**Background**

Builders of assembly and test cells need a small robot gripper that picks up round parts and holds them on one centre. Some parts are held from outside, others in their bore. The product is a three-jaw pneumatic parallel gripper, to which users bolt their own fingers. It also replaces worn grippers in running cells, so flanges, fingers, switches and fittings already exist. We expect to sell 2,000 a year.

**Goals**

- Each jaw travels 4 mm, all three together.
- At 0.5 MPa, 30 mm above the finger seat, each finger gives at least 82 N in a bore and 65 N from outside.
- Payload is 1 kg, on steel faces with a friction of 0.1, accelerated at 5 m/s².
- It runs 60 cycles a minute, with each stroke done in 0.1 s.
- Parts are centred to within 0.02 mm, repeatably.
- It needs grease no more often than every 4 million cycles, without leaving the robot.

**Constraints**

- The body fits a 60 mm circle, and the open jaws a 75 mm circle. Height is at most 50 mm without fingers, mass at most 300 g.
- Flange: spigot 34 mm, under 2 mm high. M4 screws on a 44 mm circle, either from the jaw side between the jaws or from the flange side under them. A 3 mm dowel on the same circle, 30 degrees from a jaw.
- Fingers: 8 mm groove, two M4 screws 11 mm apart along the jaw, and a 2 mm cross key midway.
- M5 air fittings; magnetic switches 6.2 mm wide.
- Filtered air at 0.1 to 0.6 MPa. The machine's valve holds its state when electric power fails.
- Dry indoor halls at 5 to 50 °C, with light dust and no coolant.

The maker is a precision machine shop with sheet-metal work and assembly. Its suppliers offer castings, forgings, extrusions, mouldings, gears, heat treatment, coatings and standard parts.

# The design

**What the fingers ask of the air**

The hardest demand is 82 N a finger in a bore, 30 mm above the seat. The finger is a lever that tilts its jaw in the guide, so friction takes a share twice: where the jaw is driven, and where it slides. The second load case is a part that sits off centre. One finger then touches first and takes the whole thrust until the part moves.

The payload is milder. Three fingers at 65 N and a friction of 0.1 hold 19.5 N, and 1 kg at 5 m/s² needs 14.8 N.

One piston must drive all three jaws, or they won't centre. I put it under the jaws, on the gripper's axis. A 32 mm bore gives 804 mm² × 0.5 MPa = 402 N upward. With a 10 mm rod it gives 363 N downward. A 25 mm bore gives only 245 N. Less some 10 N of seal drag, and with the wedge chosen below, that leaves 88 N a jaw, of which the guide takes about a third. A 40 mm bore would cut into the flange's bolt holes, which begin 19.75 mm from the axis.

**Turning lift into grip**

Bell-crank levers with equal arms would give about 389 / 3 = 130 N a jaw before friction. That is enough to consider, but they need three pivots, and their tips bear on lines that wear play into the centring. A wedge bears on flat faces and needs one moving piece for all three jaws, so I take a wedge cam.

Its angle trades force against height. At 35 degrees and a greased friction of 0.12, opening gives 389 / 3 / tan(35 + 6.8) = 145 N before the guide. I estimate 98 N at the fingertip. At 45 degrees the same sum gives 102 N, and about 70 N at the fingertip, which fails. At 38 degrees the grip fails once the friction reaches 0.15, with 79 N at the fingertip. There 35 degrees still gives 389 / 3 / tan(35 + 8.5) = 137 N before the guide and an estimated 86 N after it. At 30 degrees there is more force than anyone asked for, but the stroke grows from 6.1 to about 7.4 mm. That costs height three times: in the cylinder, in the cam's head and above the cam.

The wedge must pull as well as push. Return springs would take force from one of the two grips, so each cam arm ends in an inclined hammer head that runs in a T-track in the jaw. The head is 7.4 mm wide and 2.5 mm thick, on a 3 mm web. The jaw's lips are 4 mm apart, which leaves 1.7 mm of bearing on each side.

Total play is 0.1 mm across the track. Jaw travel is therefore 6.1 × tan 35 − 0.1 / cos 35 = 4.15 mm. The cylinder's depth, the cap and the piston are each held to ±0.03 mm, which can take 3 × 0.03 × tan 35 = 0.06 mm of it. Play that comes out at 0.15 mm takes another 0.06 mm, and 0.1 degree on the wedge 0.02 mm. That leaves 4.01 mm at worst; a stroke that gave just 4 mm at nominal sizes would leave some grippers short.

Cam and jaws are 16MnCr5, case-hardened, with their bearing faces ground afterwards. The worst pull is 422 N of thrust on one jaw, or 422 / (sin 35 + 0.12 cos 35) = 628 N across the track. On an estimated 8.5 mm² that is 74 MPa, which calls for hard, greased faces.

The off-centre case also pushes the cam sideways, with 469 / tan 41.8 = 525 N at 0.6 MPa. At mid-stroke, with the same friction, the line of that push crosses the axis about 25.5 mm above the base. I put the shank's guide there, from 22.7 to 26.3 mm, so the force hardly tilts the cam. The mean pressure is 525 / (10 × 3.6) = 15 MPa. The rod seal and a 1 mm lip follow above. With the jaws open the line rises to about 27 mm, and the lip then bears too.

**One housing for cylinder, guides and flange**

A steel body would weigh about 400 g by itself and would screen the magnet from the switches. I use aluminium 6061-T6, hard anodised, so that the coat serves as the jaws' running surface. Die casting would need a tool for 2,000 a year, risks pores under air pressure, and its usual alloys take a hard coat poorly. A sawn extrusion brings the four switch grooves with it. Turning from both ends makes the bores, and milling makes the slots and pockets.

The jaw's neck does the guiding: 7.98 mm in a slot of 8.05, which the hard coat narrows a little. The foot has 0.3 mm of air at each side, so only one pair of side faces needs a close fit. In a bore at 0.6 MPa I expect 129 N at the fingertip. With the jaws open, 16 mm of the sole stays in the slot, so the tilt alone loads each end of it with about 129 × 41 / 16 = 330 N. An off-centre part trebles that to about 990 N until it moves; whether the slot bears this is still to be worked out. The foot is therefore 14 mm wide and runs on 4.5 mm under the cover, which keeps the hook's pull over the sole.

The three bolt pockets lie between the jaws. Each of the two rear ones has a switch groove on either side. This layout leaves ribs only 0.5 mm thick, and about 0.1 mm at their chamfered top edge. They carry no working load, but I expect a side knock of 100 N to bend one. That stays open: to keep both the standard bolts and the switches, the grooves must move towards the jaws until the ribs are thick enough.

The piston and the cap are turned from 6061 and anodised. The cover is laser-cut from 1.5 mm stainless sheet.

**Air in, position out**

The lower M5 port opens the jaws and the upper one closes them. Each feeds its end of the cylinder through a 1.5 mm drilling that the piston's seal never crosses in use. A 0.1 s stroke moves 804 × 61 = 49 cm³/s, or 28 m/s in the drilling, which is modest.

The O-rings are nitrile, which suits 5 to 50 °C. The two that slide are squeezed 11% and the two that stand still 20%. A split, rubber-bonded ring magnet in the piston trips the user's switches. There is no cable or hose on board.

Other bought parts are an M4 × 10 piston bolt, three M2 cover screws and a DIN 472 ring that holds the cap. The ring carries 908 mm² × 0.6 MPa = 545 N.

**Hooking three jaws onto one cam**

The hammer heads can't enter the tracks with the jaws closed. The rod seal goes in first, then the greased jaws, each left 5.65 mm outside its closed place. The cam comes down from the jaw side. Its arms enter the slots' necks, which set its angle, and 8.1 mm above its seat the heads stand in the tracks' mouths. Pressing it down draws the jaws in.

The piston, with its seals and magnet, goes in from the base and is bolted to the cam, which the arms keep from turning. Cap, ring and cover close both ends.

For grease, three screws free the cover on the robot. For a new piston seal the gripper comes off its flange, the retaining ring comes out, an M3 screw draws the cap, and the piston is unbolted from the cam.

**Against the brief**

- Travel: met, with 4.15 mm at nominal sizes and 4.01 mm at the worst tolerances.
- Grip in a bore, 82 N: to be tested. I estimate 107 N at a friction of 0.10 and 86 N at 0.15, so little is in hand if the grease is poor.
- Grip from outside, 65 N: to be tested; the estimate is 100 to 82 N over the same range.
- Payload: 3 × 82 × 0.1 = 25 N against 14.8 N. It follows the grip test.
- Cycle rate and stroke time: to be tested.
- Centring to 0.02 mm: can be missed as drawn. The shank's 0.06 mm of play lets the cam shift 0.03 mm either way, and the part with it. The shank must fit its guide more closely; then to be tested.
- Greasing: I plan for 5 million cycles; to be tested. Fingers that overhang the cover must come off first.
- Size: met. The body is 52 mm across (limit 60) and the height is 46.4 mm (limit 50). The open jaws sweep a 66 mm circle (limit 75).
- Mass: met without check valves, at an estimated 256 g of the 300 g allowed. That leaves 44 g for the two check valves described below, which must be chosen to suit.
- Flange, fingers, fittings and switches: met for fit. The 34 mm recess is 2 mm deep, and the M4 holes and 3 mm dowel lie on the 44 mm circle. The jaws have an 8 mm seat, M4 threads 11 mm apart and a 2 mm keyway. The ports are M5, the switch grooves 6.4 mm wide. The check valves move the user's fittings outward, so the buyer must be asked whether the cells have room. Whether the switches sense the magnet through 4.2 mm of aluminium is to be tested.
- Air from 0.1 MPa: closing thrust is 73 N, against some 13 N of seal drag and perhaps 40 N after standing. The check valves must open on so little pilot pressure too. To be tested.
- Surroundings: nitrile and grease suit the temperatures. The jaw guides are open, so wear in light dust is to be tested.

Venting the cylinder lets the part go. The machine's valve covers a loss of electric power, but nothing in the gripper covers a burst hose. A part of up to 1 kg could then fly off the robot. Two pilot-operated check valves therefore come in the box. The manual has one screwed straight into each M5 port, under the user's fitting, with its pilot line from the other port's hose. When a hose bursts, they shut the air in. The lower port sits 8 mm above the flange, so they may be 15 mm wide at most. Each has a hand vent, to be opened before a seal change or any work on the jaws. The stroke time is to be tested with them, and so is how long the seals then hold the grip. Like the user's fittings, they aren't in the model.

design.py (build123d, millimetres) builds the pieces and their assembly, and ends with product, the parts list, where each made piece names the folder of its shop programs. Its other words: bodies: what moves as one, the first standing still; joins: how the copies of a body hold; joints: a tree, each at 0 in the pose drawn; flexible: thin and springy; stops: copies that meet at the end of a range; loops: pins that close a linkage; cables: drawn only; order: each copy with the way it comes from, and how far; show: about six seconds of the product at work; along: threaded on before the wire is fixed; yearly: how many are made in a year; spec: the ratings, loads, sizes and flows of such a product; aside: pushed off its place meanwhile; drives: what moves each axis; tools: tool points with their payload.

FILE: design.py
"""Three-jaw pneumatic centric gripper, 32 mm bore: one piston lifts a wedge cam, which slides three jaws radially."""

from math import cos, radians, sin, tan

from build123d import *


# Body, outside
body_d = 52
body_h = 43.4
rim_w = 2.5
rim_angle = 30
base_edge = 0.3
lead_in = 0.3  # chamfer on bores, pilots and what enters them
jaw_count = 3
jaw_angles = [360 / jaw_count * k for k in range(jaw_count)]
bolt_angles = [a + 180 / jaw_count for a in jaw_angles]

# Mounting faces: three M4 through bolts between the jaws, or three M4 threads under them
bolt_circle = 44
m4, m4_pitch, m4_core, m4_clear, m4_mouth = 4, 0.7, 3.3, 4.5, 4.4
pocket_w = 8
pocket_depth = 9
pocket_edge = 0.4
base_thread_depth, base_drill_depth = 6, 8
dowel_d, dowel_depth, dowel_angle = 3, 3, 330  # 3 H9 for an ISO 2338 pin
dowel_drill_d, dowel_drill_depth = 2.8, 3.6
drill_point = 140

# Grooves for cylinder switches 6.2 wide, or 4 wide in a holder, each side of the two rear bolt pockets
groove_spread = 20.5
groove_angles = [a + side * groove_spread for a in bolt_angles[:2] for side in (-1, 1)]
groove_w = 6.4
groove_mouth = 5.8  # between the lips that hold a switch
groove_floor_r = 20.2
groove_lip_r, groove_corner = 24, 0.4

# M5 x 0.8 air ports as (angle, height): the lower one opens the jaws, the upper one closes them
ports = {"open": (285, 8), "close": (323, 23.3)}
m5, m5_pitch, m5_core = 5, 0.8, 4.2
port_face_d = 10
port_face_r = 25
port_thread_depth, port_drill_depth = 5, 6.3
feed_d, feed_end_r = 1.5, 15

# Cylinder, heights from the base
spigot_d, spigot_depth = 34, 2  # 34 H9 centring recess, which goes on as the cap's seat
ring_groove_d, ring_groove_w = 35.7, 1.6  # DIN 472 34 x 1.5
ring_t, ring_back, ring_tip, ring_lug, ring_gap = 1.5, 3.3, 2, 5.4, 40
ring_eye_d, ring_eye_boss, ring_eye_angle = 2.5, 2.4, 28
cap_t, cap_play = 3.6, 0.1
cap_boss_d, cap_boss_h = 20, 1.3  # stands inside the ring, short of the spigot
m3, m3_pitch, m3_core, m3_mouth = 3, 0.5, 2.5, 3.3
puller_depth, puller_drill_depth = 2.7, 3.5  # a blind M3 thread draws the cap out for a seal change
cap_end_play = 0.2  # lets the ring snap in at every tolerance; the air holds the cap against it
cap_lead = 0.6  # length of the ramps that the cap's seal passes
cap_z = spigot_depth + ring_t
seat_z = cap_z + cap_t + cap_end_play
bore_d = 32
bore_lead, bore_lead_angle = 1.5, 15  # the lower feed opens on this ramp, so its edge spares the piston's seal
seal_lead, seal_lead_angle = 1, 20  # ramp on which the shank enters the rod seal
rod_d, rod_play = 10, 0.06
guide_l = 3.6  # the shank's bearing, on the cylinder's side of the rod seal and where one jaw's force crosses the axis
rod_lip = 1  # the wall above the rod seal, which bears too

# O-rings as (bore, cord), and their grooves as (bottom diameter, width or depth): the two that slide are squeezed 11%, the others 20%
piston_seal, piston_gland = (28, 2), (28.45, 2.5)
cap_seal, cap_gland = (31.5, 1.5), (31.6, 2)
rod_seal, rod_gland = (10, 1.5), (12.6, 1.9)
joint_seal, joint_gland = (5, 1), (7.2, 0.8)

# Piston: a boss at each end stops it and leaves room for the air
piston_h, piston_play = 9.5, 0.15
boss_d, boss_low, boss_high = 15, 1, 0.3
piston_land = 0.9
magnet_d, magnet_bore, magnet_h, magnet_split, magnet_play = 31.5, 25.5, 2.9, 1, 0.1
pilot_depth = 2
bolt_seat_d, bolt_seat_depth = 8, 4.3
bolt_l, bolt_head_d, bolt_head_h, bolt_key, bolt_key_depth = 10, 7, 4, 3, 2.2  # ISO 4762 M4 x 10
stroke = 6.1  # gives each jaw its 4 after the hook's play and the parts' tolerances are taken up
piston_z = cap_z + cap_t
piston_gland_z = boss_low + piston_land
magnet_groove_w = magnet_h + magnet_play
magnet_groove_z = piston_h - boss_high - piston_land - magnet_groove_w
wall_z = piston_z + piston_h + stroke
rod_gland_z = wall_z + guide_l
chamber_z = rod_gland_z + rod_gland[1] + rod_lip
feed_z = {"open": ports["open"][1], "close": wall_z - boss_high}  # the upper feed lies below its port's centre, at the cylinder's end

# Wedge cam: three arms end in hammer heads that lean in toward the top, so that rising opens the jaws
wedge_angle = 35
cam_d, cam_head_h, chamber_d = 14.5, 6, 17.4
cam_gap = 0.3  # under the head when closed
cam_thread_depth, cam_drill_depth = 8, 9.5
arm_r, arm_w, arm_corner, arm_root = 13.2, 7.4, 1, 3
arm_lead = 0.5  # chamfer under the arms, which enter the slots' necks first and clock the cam
track_r = 10.3  # the hammer head's push face at the cam's top
hook_t, web_w, hook_gap = 2.5, 3, 3  # hammer head, its web, and the groove beside the web
hook_blunt, blunt_r = 0.5, 1  # the pointed ends of hammer heads and lips are cut back square
root_r = 0.5  # under the cam's head, and in the corners of grooves and tracks
cam_z = piston_z + piston_h - pilot_depth
shank_l = chamber_z + cam_gap - cam_z
cam_h = shank_l + cam_head_h
wedge_ratio = tan(radians(wedge_angle))
jaw_stroke = stroke * wedge_ratio
hook_end = hook_blunt - hook_t * wedge_ratio  # the hammer head's upper end, along the slope from track_r

# Jaws
jaw_r = 8  # inner end, closed
jaw_l = 20
jaw_h = 13.8
jaw_w = 8  # 8 h9 finger seat
jaw_z = 32.6
foot_w = 14
foot_h = 5.5
jaw_under = 0.02  # neck and foot are ground so far under size
jaw_edge = 0.5
foot_edge = 0.3
relief_h, relief_depth = 1, 0.3  # run-out for the grinding wheel along the root of the neck
finger_pitch = 11  # 2 x M4
finger_thread_depth, finger_drill_depth = 8, 9.1
key_w, key_depth, key_edge = 2, 2, 0.2  # 2 H9 keyway
nose_l = 4.5  # the foot runs on under the cover, and holds the track
nose_lead, nose_corner = 0.5, 1.5  # lead-ins on the ends that run under the slot's lips and between them
hook_play, lip_t = 0.1, 2.7
track_w, track_neck = arm_w + 2 * root_r, web_w + 2 * root_r
track_push, track_pull = hook_play / 2, -hook_t - hook_play / 2  # the track's floor and lips, from the cam's push face
track_at = track_r - jaw_r, cam_z + cam_h - jaw_z
lip_end = track_at[1] / cos(radians(wedge_angle)) + track_pull * wedge_ratio - hook_blunt  # the lips' lower end, along the slope

# T-slots
slot_coat = 0.05  # room for the hard coat and the grease film
slot_side_play = 0.6  # the neck guides, the foot runs free at its sides
slot_relief_w, slot_relief_depth = 6, 0.4  # holds grease; the jaw's sole bears on each side of it
well_r = 12  # centre of the round end of the well that a cam arm sinks into

# Cover
recess_d = 28
recess_edge = 0.4
cover_d = 27.5
cover_t = 1.5
notch_r, notch_w, notch_corner = 7, 8.6, 0.5
screw_circle = 21
m2, m2_pitch, m2_core, m2_clear, m2_mouth, m2_sink = 2, 0.4, 1.6, 2.4, 2.2, 4.4
screw_head_d, cross_l, cross_w, cross_core = 3.8, 2.2, 0.55, 1.3  # ISO 7046 M2, recess H0
screw_l, cross_depth, cross_floor = 5, 1.2, 0.8
screw_thread_depth, screw_drill_depth = 4.3, 5.3
cover_z = body_h - cover_t

ON_FLOOR = (Align.CENTER, Align.CENTER, Align.MIN)
FROM_TOP = (Align.CENTER, Align.CENTER, Align.MAX)


def polar(r, angle, z=0):
    return r * cos(radians(angle)), r * sin(radians(angle)), z


def both_sides(half):
    """An outline that is symmetric about its second axis, from its right half."""
    return half + [(-u, v) for u, v in reversed(half)]


def blind_hole(d, depth, core_d, core_depth, mouth_d):
    """A tapped or reamed hole from z = 0 downward, with its countersunk mouth, pilot and drill point."""
    point = core_d / 2 / tan(radians(drill_point / 2))
    with BuildPart(mode=Mode.PRIVATE) as hole:
        with BuildSketch(Plane.XZ):
            Polygon((0, 0), (0, -core_depth - point), (core_d / 2, -core_depth), (core_d / 2, -depth), (d / 2, -depth),
                    (d / 2, (d - mouth_d) / 2), (mouth_d / 2, 0), align=None)
        revolve(axis=Axis.Z)
    return hole.part


def track_plane(r, z, angle=0):
    """Across a wedge: x to the side, y out of the cam's push face, z down along the slope."""
    out, side = Vector(polar(1, angle)), Vector(polar(1, angle + 90))
    down = out * sin(radians(wedge_angle)) - Vector(0, 0, cos(radians(wedge_angle)))
    return Plane(origin=polar(r, angle, z), x_dir=side, z_dir=down)


def slope_plane(r, z, angle=0):
    """In the cam's push face: x down along the slope, y to the side."""
    across = track_plane(r, z, angle)
    return Plane(origin=across.origin, x_dir=across.z_dir, z_dir=across.y_dir)


def body_section():
    """The extruded section: a round bar with four switch grooves."""
    ramp = (groove_w - groove_mouth) / 2
    half = [(groove_w / 2, groove_floor_r), (groove_w / 2, groove_lip_r), (groove_mouth / 2, groove_lip_r + ramp), (groove_mouth / 2, body_d)]
    with BuildSketch(mode=Mode.PRIVATE) as section:
        Circle(body_d / 2)
        for angle in groove_angles:
            Polygon(*both_sides(half), align=None, rotation=angle - 90, mode=Mode.SUBTRACT)
        fillet([v for v in section.vertices() if abs(v.Y) > 1e-3], groove_corner)
    return section.sketch


def make_body():
    r, rim_h, ramp = body_d / 2, rim_w * tan(radians(rim_angle)), bore_lead * tan(radians(bore_lead_angle))
    ring_top, rod_gland_top = spigot_depth + ring_groove_w, rod_gland_z + rod_gland[1]
    section = body_section()
    base_thread = blind_hole(m4, base_thread_depth, m4_core, base_drill_depth, m4_mouth)
    dowel_hole = blind_hole(dowel_d, dowel_depth, dowel_drill_d, dowel_drill_depth, dowel_d + 2 * lead_in)
    screw_thread = blind_hole(m2, screw_thread_depth, m2_core, screw_drill_depth, m2_mouth)
    port_thread = blind_hole(m5, port_thread_depth, m5_core, port_drill_depth, m5 + lead_in)
    with BuildPart() as body:
        extrude(section, amount=body_h, dir=(0, 0, 1))
        # Rim and base edge
        with BuildSketch(Plane.XZ):
            Polygon((r - rim_w, body_h), (r + rim_w, body_h - 2 * rim_h), (r + rim_w, body_h), align=None)
            Polygon((r - base_edge, 0), (r + base_edge, 0), (r + base_edge, 2 * base_edge), align=None)
        revolve(axis=Axis.Z, mode=Mode.SUBTRACT)
        # Spigot, ring groove, cap seat, cylinder, rod guide with its gland, cam chamber and cover recess
        with BuildSketch(Plane.XZ):
            Polygon((0, 0), (spigot_d / 2 + lead_in, 0), (spigot_d / 2, cap_lead),
                    (spigot_d / 2, spigot_depth), (ring_groove_d / 2, spigot_depth), (ring_groove_d / 2, ring_top),
                    (spigot_d / 2 + lead_in, ring_top), (spigot_d / 2, ring_top + cap_lead),
                    (spigot_d / 2, seat_z), (bore_d / 2 + ramp, seat_z), (bore_d / 2, seat_z + bore_lead),
                    (bore_d / 2, wall_z), (rod_d / 2, wall_z),
                    (rod_d / 2, rod_gland_z), (rod_gland[0] / 2, rod_gland_z), (rod_gland[0] / 2, rod_gland_top), (rod_d / 2, rod_gland_top),
                    (rod_d / 2, chamber_z - lead_in), (rod_d / 2 + lead_in, chamber_z), (chamber_d / 2, chamber_z),
                    (chamber_d / 2, cover_z - lead_in), (chamber_d / 2 + lead_in, cover_z),
                    (recess_d / 2, cover_z), (recess_d / 2, body_h - recess_edge), (recess_d / 2 + recess_edge, body_h), (0, body_h), align=None)
        revolve(axis=Axis.Z, mode=Mode.SUBTRACT)
        # T-slots, relieved along the middle of the floor, their lips chamfered
        neck, foot, roof = (jaw_w + slot_coat) / 2, (foot_w + slot_side_play) / 2, jaw_z + foot_h + slot_coat / 2
        floor = jaw_z - slot_coat / 2
        for angle in jaw_angles:
            with BuildSketch(Plane.YZ.rotated((0, 0, angle))):
                Polygon(*both_sides([(slot_relief_w / 2, floor - slot_relief_depth), (slot_relief_w / 2, floor), (foot, floor),
                                     (foot, roof), (neck + lead_in, roof), (neck, roof + lead_in), (neck, body_h)]), align=None)
            extrude(amount=body_d, mode=Mode.SUBTRACT)
        # Wells for the cam's arms
        with BuildSketch(Plane.XY.offset(chamber_z)):
            with PolarLocations(well_r / 2, jaw_count):
                SlotCenterToCenter(well_r, 2 * neck)
        extrude(amount=floor - chamber_z, mode=Mode.SUBTRACT)
        # Bolt pockets, open to the side, and their through holes
        with BuildSketch(Plane.XY.offset(body_h)):
            with PolarLocations(bolt_circle / 2 + pocket_w / 2, jaw_count, bolt_angles[0]):
                SlotCenterToCenter(pocket_w, pocket_w)
        extrude(amount=-pocket_depth, mode=Mode.SUBTRACT)
        with BuildSketch(Plane.XY.offset(body_h - pocket_edge)):
            with PolarLocations(bolt_circle / 2 + pocket_w / 2, jaw_count, bolt_angles[0]):
                SlotCenterToCenter(pocket_w, pocket_w)
        extrude(amount=2 * pocket_edge, taper=-45, mode=Mode.SUBTRACT)
        with Locations(Plane.XY.rotated((180, 0, 0))):
            with PolarLocations(bolt_circle / 2, jaw_count, bolt_angles[0]):
                CounterSinkHole(m4_clear / 2, m4_clear / 2 + lead_in, body_h, 90)
        # Base threads and dowel hole
        with Locations(*[Pos(*polar(bolt_circle / 2, a)) * Rot(180, 0, 0) for a in jaw_angles]):
            add(base_thread, mode=Mode.SUBTRACT)
        with Locations(Pos(*polar(bolt_circle / 2, dowel_angle)) * Rot(180, 0, 0)):
            add(dowel_hole, mode=Mode.SUBTRACT)
        # Threads for the cover
        with Locations(*[Pos(*polar(screw_circle / 2, a, cover_z)) for a in bolt_angles]):
            add(screw_thread, mode=Mode.SUBTRACT)
        # Ports: spot face, thread and feed drilling
        for name, (angle, z) in ports.items():
            with Locations(Plane(origin=polar(port_face_r, angle, z), z_dir=polar(1, angle))):
                Cylinder(port_face_d / 2, port_face_d, align=ON_FLOOR, mode=Mode.SUBTRACT)
                add(port_thread, mode=Mode.SUBTRACT)
            with Locations(Plane(origin=polar(port_face_r, angle, feed_z[name]), z_dir=polar(1, angle))):
                Cylinder(feed_d / 2, port_face_r - feed_end_r, align=FROM_TOP, mode=Mode.SUBTRACT)
    return body.part


def make_jaw():
    """x = 0 at the inner end of the finger seat, z = 0 at the sole."""
    neck, foot, shoulder = (jaw_w - jaw_under) / 2, foot_w / 2, foot_h - jaw_under
    finger_thread = blind_hole(m4, finger_thread_depth, m4_core, finger_drill_depth, m4_mouth)
    with BuildPart() as jaw:
        # Foot, with lead-ins round its nose and chamfers along its sides
        with BuildSketch() as plan:
            with Locations((-nose_l, 0)):
                Rectangle(nose_l + jaw_l, foot_w, align=(Align.MIN, Align.CENTER))
            chamfer(plan.vertices().group_by(Axis.X)[0], nose_corner)
        extrude(amount=shoulder)
        chamfer(jaw.edges().group_by(Axis.Z)[-1].filter_by_position(Axis.X, -nose_l - 1, 0), nose_lead)
        with BuildSketch(Plane.YZ.offset(-nose_l)) as section:
            Rectangle(foot_w, shoulder, align=(Align.CENTER, Align.MIN))
            chamfer(section.vertices(), foot_edge)
        extrude(amount=nose_l + jaw_l, mode=Mode.INTERSECT)
        # Neck, with lead-ins at its inner end and a relief along each root
        with BuildSketch(Plane.XY.offset(shoulder)) as plan:
            Rectangle(jaw_l, 2 * neck, align=(Align.MIN, Align.CENTER))
            chamfer(plan.vertices().group_by(Axis.X)[0], nose_lead)
        extrude(amount=jaw_h - shoulder)
        chamfer(jaw.edges().group_by(Axis.Z)[-1], jaw_edge)
        with BuildSketch(Plane.YZ):
            with Locations((neck - relief_depth, shoulder)):
                RectangleRounded(foot_w, relief_h, relief_depth, align=Align.MIN)
            mirror(about=Plane.YZ)
        extrude(amount=jaw_l, mode=Mode.SUBTRACT)
        # Sloping front and T-track: the cam pushes on the track's floor, and pulls on its lips
        with BuildSketch(track_plane(*track_at)) as track:
            Polygon(*both_sides([(foot_w, -jaw_h), (foot_w, track_pull - lip_t), (track_neck / 2, track_pull - lip_t), (track_neck / 2, track_pull),
                                 (track_w / 2, track_pull), (track_w / 2, track_push)]), align=None)
            fillet([v for v in track.vertices() if abs(abs(v.X) - track_w / 2) < 1e-3], root_r)
        extrude(amount=jaw_h, both=True, mode=Mode.SUBTRACT)
        # The lips end square at the sole
        with BuildSketch(slope_plane(*track_at).offset(track_pull + root_r)):
            with Locations((lip_end, 0)):
                RectangleRounded(track_w, track_w, blunt_r, align=(Align.MIN, Align.CENTER))
        extrude(amount=-lip_t, mode=Mode.SUBTRACT)
        # Keyway and threads for the finger
        with BuildSketch(Plane.XZ):
            with Locations((jaw_l / 2, jaw_h)):
                Polygon(*both_sides([(key_w / 2, -key_depth), (key_w / 2, -key_edge), (key_w / 2 + key_edge, 0)]), align=None)
        extrude(amount=jaw_w, both=True, mode=Mode.SUBTRACT)
        with Locations((jaw_l / 2, 0, jaw_h)):
            with GridLocations(finger_pitch, 0, 2, 1):
                add(finger_thread, mode=Mode.SUBTRACT)
    return jaw.part


def cam_outline():
    """The head from above: a round core with three arms."""
    with BuildSketch(mode=Mode.PRIVATE) as outline:
        Circle(cam_d / 2)
        with PolarLocations(arm_r / 2, jaw_count):
            RectangleRounded(arm_r, arm_w, arm_corner)
        fillet([v for v in outline.vertices() if abs(Vector(v).length - cam_d / 2) < 1e-3], arm_root)
    return outline.sketch


def make_cam():
    """z = 0 at the end of the shank."""
    shank, ramp = (rod_d - rod_play) / 2, seal_lead * tan(radians(seal_lead_angle))
    outline = cam_outline()
    thread = blind_hole(m4, cam_thread_depth, m4_core, cam_drill_depth, m4_mouth)
    with BuildPart() as cam:
        extrude(Plane.XY.offset(shank_l) * outline, amount=cam_head_h, dir=(0, 0, 1))
        chamfer(cam.edges().group_by(Axis.Z)[0], arm_lead)
        with BuildSketch(Plane.XZ):
            Polygon((0, 0), (shank - ramp, 0), (shank, seal_lead), (shank, shank_l), (0, shank_l), align=None)
        revolve(axis=Axis.Z)
        fillet(cam.edges().filter_by_position(Axis.Z, shank_l, shank_l).sort_by(SortBy.LENGTH)[-1], root_r)
        with Locations(Rot(180, 0, 0)):
            add(thread, mode=Mode.SUBTRACT)
        for angle in jaw_angles:
            # The push face, and a groove in each side of the arm for a lip of the jaw
            with BuildSketch(track_plane(track_r, cam_h, angle)):
                with Locations((web_w / 2, -hook_t)):
                    RectangleRounded(arm_w, hook_gap, root_r, align=(Align.MIN, Align.MAX))
                mirror(about=Plane.YZ)
                Rectangle(2 * arm_w, cam_head_h, align=(Align.CENTER, Align.MIN))
            extrude(amount=cam_d, both=True, mode=Mode.SUBTRACT)
            # The hammer head ends square at the top
            with BuildSketch(slope_plane(track_r, cam_h, angle)):
                with Locations((hook_end, web_w / 2)):
                    RectangleRounded(arm_w, arm_w, blunt_r, align=(Align.MAX, Align.MIN))
                mirror(about=Plane.XZ)
            extrude(amount=-hook_t - root_r, mode=Mode.SUBTRACT)
    return cam.part


def make_piston():
    r, low, high = (bore_d - piston_play) / 2, boss_low, piston_h - boss_high
    pilot_z = piston_h - pilot_depth
    with BuildPart() as piston:
        with BuildSketch(Plane.XZ):
            Polygon((0, 0), (boss_d / 2, 0), (boss_d / 2 + boss_low, low), (r - lead_in, low), (r, low + lead_in),
                    (r, high - lead_in), (r - lead_in, high), (boss_d / 2 + boss_high, high), (boss_d / 2, piston_h), (0, piston_h), align=None)
            # Grooves for the seal and the magnet
            with Locations((piston_gland[0] / 2, piston_gland_z)):
                Rectangle(r, piston_gland[1], align=Align.MIN, mode=Mode.SUBTRACT)
            with Locations((magnet_bore / 2, magnet_groove_z)):
                Rectangle(r, magnet_groove_w, align=Align.MIN, mode=Mode.SUBTRACT)
            # Bolt seat, joint gland and the pilot for the cam's shank
            Polygon((0, 0), (bolt_seat_d / 2 + lead_in, 0), (bolt_seat_d / 2, lead_in), (bolt_seat_d / 2, bolt_seat_depth),
                    (m4_clear / 2, bolt_seat_depth), (m4_clear / 2, pilot_z - joint_gland[1]),
                    (joint_gland[0] / 2, pilot_z - joint_gland[1]), (joint_gland[0] / 2, pilot_z), (rod_d / 2, pilot_z),
                    (rod_d / 2, piston_h - lead_in), (rod_d / 2 + lead_in, piston_h), (0, piston_h), align=None, mode=Mode.SUBTRACT)
        revolve(axis=Axis.Z)
    return piston.part


def make_cap():
    """z = 0 at the face that bears on the retaining ring."""
    puller_thread = blind_hole(m3, puller_depth, m3_core, puller_drill_depth, m3_mouth)
    with BuildPart() as cap:
        Cylinder((spigot_d - cap_play) / 2, cap_t, align=ON_FLOOR)
        Cylinder(cap_boss_d / 2, cap_boss_h, align=FROM_TOP)
        rims = cap.edges().filter_by(GeomType.CIRCLE)
        chamfer(rims.group_by(SortBy.RADIUS)[-1] + rims.group_by(Axis.Z)[0], lead_in)
        with BuildSketch(Plane.XZ):
            with Locations((cap_gland[0] / 2, cap_t / 2)):
                Rectangle(cap_t, cap_gland[1], align=(Align.MIN, Align.CENTER))
        revolve(axis=Axis.Z, mode=Mode.SUBTRACT)
        with Locations(Pos(0, 0, -cap_boss_h) * Rot(180, 0, 0)):
            add(puller_thread, mode=Mode.SUBTRACT)
    return cap.part


def make_cover():
    with BuildPart() as cover:
        with BuildSketch():
            Circle(cover_d / 2)
            with PolarLocations(notch_r, jaw_count):
                RectangleRounded(cover_d, notch_w, notch_corner, align=(Align.MIN, Align.CENTER), mode=Mode.SUBTRACT)
        extrude(amount=cover_t)
        with Locations((0, 0, cover_t)):
            with PolarLocations(screw_circle / 2, jaw_count, bolt_angles[0]):
                CounterSinkHole(m2_clear / 2, m2_sink / 2, counter_sink_angle=90)
    return cover.part


def make_cover_screw():
    """ISO 7046 M2 x 5; z = 0 at the top of the head."""
    with BuildPart() as screw:
        with BuildSketch(Plane.XZ):
            Polygon((0, 0), (0, -screw_l), (m2_core / 2, -screw_l), (m2 / 2, (m2 - m2_core) / 2 - screw_l), (m2 / 2, (m2 - m2_sink) / 2),
                    (screw_head_d / 2, (screw_head_d - m2_sink) / 2), (screw_head_d / 2, 0), align=None)
        revolve(axis=Axis.Z)
        for plane in (Plane.XZ, Plane.YZ):
            with BuildSketch(plane):
                Polygon(*both_sides([(cross_floor / 2, -cross_depth), (cross_l / 2, 0)]), align=None)
            extrude(amount=cross_w / 2, both=True, mode=Mode.SUBTRACT)
        Cone(cross_w / 2, cross_core / 2, cross_depth, align=FROM_TOP, mode=Mode.SUBTRACT)
    return screw.part


def make_piston_bolt():
    """ISO 4762 M4 x 10; z = 0 under the head."""
    with BuildPart() as bolt:
        Cylinder(bolt_head_d / 2, bolt_head_h, align=ON_FLOOR)
        Cylinder(m4 / 2, bolt_l, align=FROM_TOP)
        chamfer(bolt.edges().group_by(Axis.Z)[0] + bolt.edges().group_by(Axis.Z)[-1], (m4 - m4_core) / 2)
        with BuildSketch(Plane.XY.offset(bolt_head_h)):
            RegularPolygon(bolt_key / 2, 6, major_radius=False)
        extrude(amount=-bolt_key_depth, mode=Mode.SUBTRACT)
    return bolt.part


def make_retaining_ring():
    """DIN 472 34 x 1.5 as it sits in its groove, widest at the back."""
    r = ring_groove_d / 2
    eyes = [polar(r - ring_lug + ring_eye_boss, side * ring_eye_angle) for side in (-1, 1)]
    with BuildPart() as ring:
        with BuildSketch():
            Circle(r)
            with Locations(((ring_back - ring_tip) / 2, 0)):
                Circle(r - (ring_back + ring_tip) / 2, mode=Mode.SUBTRACT)
            with Locations(*eyes):
                Circle(ring_eye_boss)
            Polygon((0, 0), polar(2 * r, -ring_gap / 2)[:2], polar(2 * r, ring_gap / 2)[:2], align=None, mode=Mode.SUBTRACT)
        extrude(amount=ring_t)
        with Locations(*eyes):
            Hole(ring_eye_d / 2)
    return ring.part


def make_magnet():
    with BuildPart() as magnet:
        with BuildSketch():
            Circle(magnet_d / 2)
            Circle(magnet_bore / 2, mode=Mode.SUBTRACT)
            Rectangle(magnet_d, magnet_split, align=(Align.MIN, Align.CENTER), mode=Mode.SUBTRACT)
        extrude(amount=magnet_h)
    return magnet.part


def o_ring(bore, cord):
    with BuildPart() as ring:
        Torus((bore + cord) / 2, cord / 2)
    return ring.part


def make_piston_seal():
    return o_ring(*piston_seal)


def make_cap_seal():
    return o_ring(*cap_seal)


def make_rod_seal():
    return o_ring(*rod_seal)


def make_joint_seal():
    return o_ring(*joint_seal)


if __name__ == "__main__":
    jaw, cover_screw = make_jaw(), make_cover_screw()
    assembly = Compound(children=[
        Location((0, 0, 0)) * make_body(),  # Body-1
        *[Location(polar(jaw_r, a, jaw_z), (0, 0, a)) * jaw for a in jaw_angles],  # Jaw
        Location((0, 0, cam_z)) * make_cam(),  # Cam-1
        Location((0, 0, piston_z)) * make_piston(),  # Piston-1
        Location((0, 0, piston_z + bolt_seat_depth), (180, 0, 0)) * make_piston_bolt(),  # Piston bolt-1
        Location((0, 0, piston_z + magnet_groove_z + magnet_play / 2)) * make_magnet(),  # Magnet-1
        Location((0, 0, piston_z + piston_gland_z + piston_gland[1] / 2)) * make_piston_seal(),  # Piston seal-1
        Location((0, 0, cam_z - joint_gland[1] / 2)) * make_joint_seal(),  # Joint seal-1
        Location((0, 0, rod_gland_z + rod_gland[1] / 2)) * make_rod_seal(),  # Rod seal-1
        Location((0, 0, cap_z)) * make_cap(),  # Cap-1
        Location((0, 0, cap_z + cap_t / 2)) * make_cap_seal(),  # Cap seal-1
        Location((0, 0, spigot_depth)) * make_retaining_ring(),  # Retaining ring-1
        Location((0, 0, cover_z)) * make_cover(),  # Cover-1
        *[Location(polar(screw_circle / 2, a, body_h)) * cover_screw for a in bolt_angles],  # Cover screw
    ])

finger_l = 30  # the gripping force is rated so far out along a finger
grip_z = jaw_z + jaw_h + finger_l
jaws = [(f"jaw {k}", f"Jaw-{k}", a) for k, a in enumerate(jaw_angles, 1)]
hook_z = (jaw_z + cam_z + cam_h) / 2  # middle of the hammer head's length in its track
hook_r = track_r + (cam_z + cam_h - hook_z) * wedge_ratio - hook_t / 2 / cos(radians(wedge_angle))
hook_out = 5.65  # with a jaw so far out, give or take 0.4, its track's mouth lies plumb under the hammer head
hook_lift = hook_out / wedge_ratio  # the cam's height over its seat when the hammer heads stand in those mouths
product = {
    "name": "Three-jaw pneumatic centric gripper, 32 mm bore",
    "yearly": 2000,
    "pieces": {
        "Body": {"folder": "body", "material": "aluminium 6061-T6", "finish": "anodised aluminium"},
        "Jaw": {"folder": "jaw", "material": "case-hardening steel 16MnCr5", "finish": "#50555f blackened steel"},
        "Cam": {"folder": "cam", "material": "case-hardening steel 16MnCr5", "finish": "blackened steel"},
        "Piston": {"folder": "piston", "material": "aluminium 6061-T6", "finish": "anodised aluminium"},
        "Cap": {"folder": "cap", "material": "aluminium 6061-T6", "finish": "anodised aluminium"},
        "Cover": {"folder": "cover", "material": "stainless steel 304", "finish": "#7d8187 stainless steel"},
        "Cover screw": {"bought": "ISO 7046 countersunk screw M2 x 5, cross recess, A2", "material": "stainless steel 304", "finish": "stainless steel",
                        "threads": [{"male": True, "d": m2, "pitch": m2_pitch, "from": [0, 0, (m2 - m2_sink) / 2], "to": [0, 0, -screw_l]}]},
        "Piston bolt": {"bought": "ISO4762 M4x10", "material": "stainless steel 304", "finish": "stainless steel"},
        "Magnet": {"bought": "split ring magnet 31.5 x 25.5 x 2.9, ferrite bonded in NBR", "material": "rubber NBR", "finish": "dark brown rubber", "grams": 2.8},
        "Piston seal": {"bought": "ORING 28x2", "material": "rubber NBR"},
        "Cap seal": {"bought": "ORING 31.5x1.5", "material": "rubber NBR"},
        "Rod seal": {"bought": "ORING 10x1.5", "material": "rubber NBR"},
        "Joint seal": {"bought": "ORING 5x1", "material": "rubber NBR"},
        "Retaining ring": {"bought": "DIN 472 internal circlip 34 x 1.5, phosphated", "material": "spring steel", "finish": "blackened steel", "flexible": True},
    },
    "bodies": {
        "body": ["Body-1"],
        "piston": ["Piston-1", "Cam-1", "Piston bolt-1", "Magnet-1", "Piston seal-1", "Joint seal-1"],
        **{name: [copy] for name, copy, _ in jaws},
    },
    # Medium threadlocker; the piston bolt is tightened to 1.8 N m
    "joins": [["Piston bolt-1", "Cam-1", "glue"], *[[f"Cover screw-{k}", "Body-1", "glue"] for k in range(1, jaw_count + 1)]],
    "joints": [
        {"name": "piston", "type": "slide", "on": "body", "moves": "piston", "at": [0, 0, piston_z], "axis": [0, 0, 1], "range": [0, stroke]},
        *[{"name": name, "type": "slide", "on": "body", "moves": name, "at": polar(jaw_r + jaw_l / 2, a, jaw_z + foot_h / 2), "axis": polar(1, a),
           "range": [0, jaw_stroke]} for name, _, a in jaws],
    ],
    "stops": [{"joint": "piston", "at": 0, "between": ["Piston-1", "Cap-1"]}, {"joint": "piston", "at": stroke, "between": ["Piston-1", "Body-1"]}],
    "loops": [{"type": "slot", "between": ["piston", name], "at": polar(hook_r, a, hook_z), "axis": polar(1, a + 90),
               "along": polar(-sin(radians(wedge_angle)), a, cos(radians(wedge_angle)))} for name, _, a in jaws],
    # 32 bore, 10 rod: 402 N opening and 363 N closing at 0.5 MPa, 435 N closing at 0.6 MPa, each less some 13 N of seal drag.
    # At 0.5 MPa and a greased friction of 0.1 to 0.15, each finger gets 107 to 86 N opening and 100 to 82 N closing; venting the cylinder lets go, but the check valves in the ports hold its air when only the hoses are vented.
    "drives": [{"joint": "piston", "by": ["Body-1", "Piston-1"], "rated": 363, "peak": 435, "speed": 120, "brake": False}],
    "tools": [{"on": "Jaw-1", "at": [jaw_r + jaw_l, 0, grip_z], "payload_kg": 1}],
    # Supply: air at 0.1 to 0.6 MPa from the machine's 5/2 valve. The lower port feeds the room under the piston, the upper port the room above it.
    # No electric part is on board: the magnet trips the user's 24 V switches in the grooves, and the machine's valve is the stop circuit.
    "cables": [],
    # Slots, wells, tracks and hammer heads are packed with lithium EP grease NLGI 2, renewed under the cover every 5 million cycles; bore, shank and seals get a film of it
    "order": [
        {"put": ["Body-1"]},
        # The rod seal is folded into its gland
        {"put": ["Rod seal-1"], "from": [0, 0, 1], "travel": 20},
        # Each jaw is slid in until it stands hook_out short of closed; its grease keeps it there
        *[{"put": [copy], "from": polar(1, a), "travel": 30} for _, copy, a in jaws],
        # The cam comes straight down: the shank enters its guide, the arms the slots' necks, and the hammer heads the tracks' mouths.
        # That is hook_lift above its seat, so all else stands aside by as much; pressed on down, it draws the jaws in along the wedge.
        {"put": ["Cam-1"], "from": [0, 0, 1], "travel": 30,
         "aside": {"Body-1": [0, 0, -hook_lift], "Rod seal-1": [0, 0, -hook_lift], **{copy: polar(hook_out, a, -hook_lift) for _, copy, a in jaws}}},
        {"group": "piston", "steps": [
            {"put": ["Piston-1"]},
            {"put": ["Piston seal-1"], "from": [0, 0, -1], "travel": 10},
            # The magnet is spread at its split to pass the piston's land
            {"put": ["Magnet-1"], "from": [0, 0, 1], "travel": 10},
            {"put": ["Joint seal-1"], "from": [0, 0, 1], "travel": 10}]},
        {"put": ["@piston"], "from": [0, 0, -1], "travel": 25},
        {"put": ["Piston bolt-1"], "from": [0, 0, -1], "travel": 25},
        {"group": "cap", "steps": [{"put": ["Cap-1"]}, {"put": ["Cap seal-1"], "from": [0, 0, 1], "travel": 10}]},
        {"put": ["@cap"], "from": [0, 0, -1], "travel": 15},
        # Pliers close the ring by its eyes on the way in
        {"put": ["Retaining ring-1"], "from": [0, 0, -1], "travel": 10},
        {"put": ["Cover-1"], "from": [0, 0, 1], "travel": 10},
        {"put": ["Cover screw-1", "Cover screw-2", "Cover screw-3"], "from": [0, 0, 1], "travel": 10},
    ],
    "show": [{"move": {"piston": stroke}, "seconds": 1.5}, {"move": {"piston": stroke / 2}, "seconds": 1}, {"move": {"piston": stroke / 2}, "seconds": 1},
             {"move": {"piston": stroke}, "seconds": 1}, {"move": {"piston": 0}, "seconds": 1.5}],
    "spec": {
        "grams": 256,
        "size": [None, None, jaw_z + jaw_h],
        "mates": [["Body-1", "PCD 44"], ["Body-1", "M5"], ["Body-1", "M4"], ["Jaw-1", "M4"]],
        # Each jaw has a third of the piston's thrust
        "work": [{"drive": "piston", "by": "fluid", "out": name, "travel": 4, "newtons": 82, "rated": 402 / jaw_count} for name, _, _ in jaws],
        # The grip at 0.6 MPa, from outside and in a bore
        "loads": [{"in": "Body-1", "bar": 6},
                  *[{"on": copy, "newtons": newtons, "way": polar(way, a), "at": polar(jaw_r + jaw_l / 2, a, grip_z)}
                    for _, copy, a in jaws for way, newtons in ((1, 121), (-1, 129))]],
        "flows": [{"of": "air", "bar": 6, "in": polar(port_face_r - 1, *ports["open"]), "out": polar(bore_d / 2 - 4, 90, piston_z + boss_low / 2), "bore": 1},
                  {"of": "air", "bar": 6, "in": polar(port_face_r - 1, *ports["close"]), "out": polar(bore_d / 2 - 4, 90, wall_z - stroke / 2), "bore": 1}],
    },
}
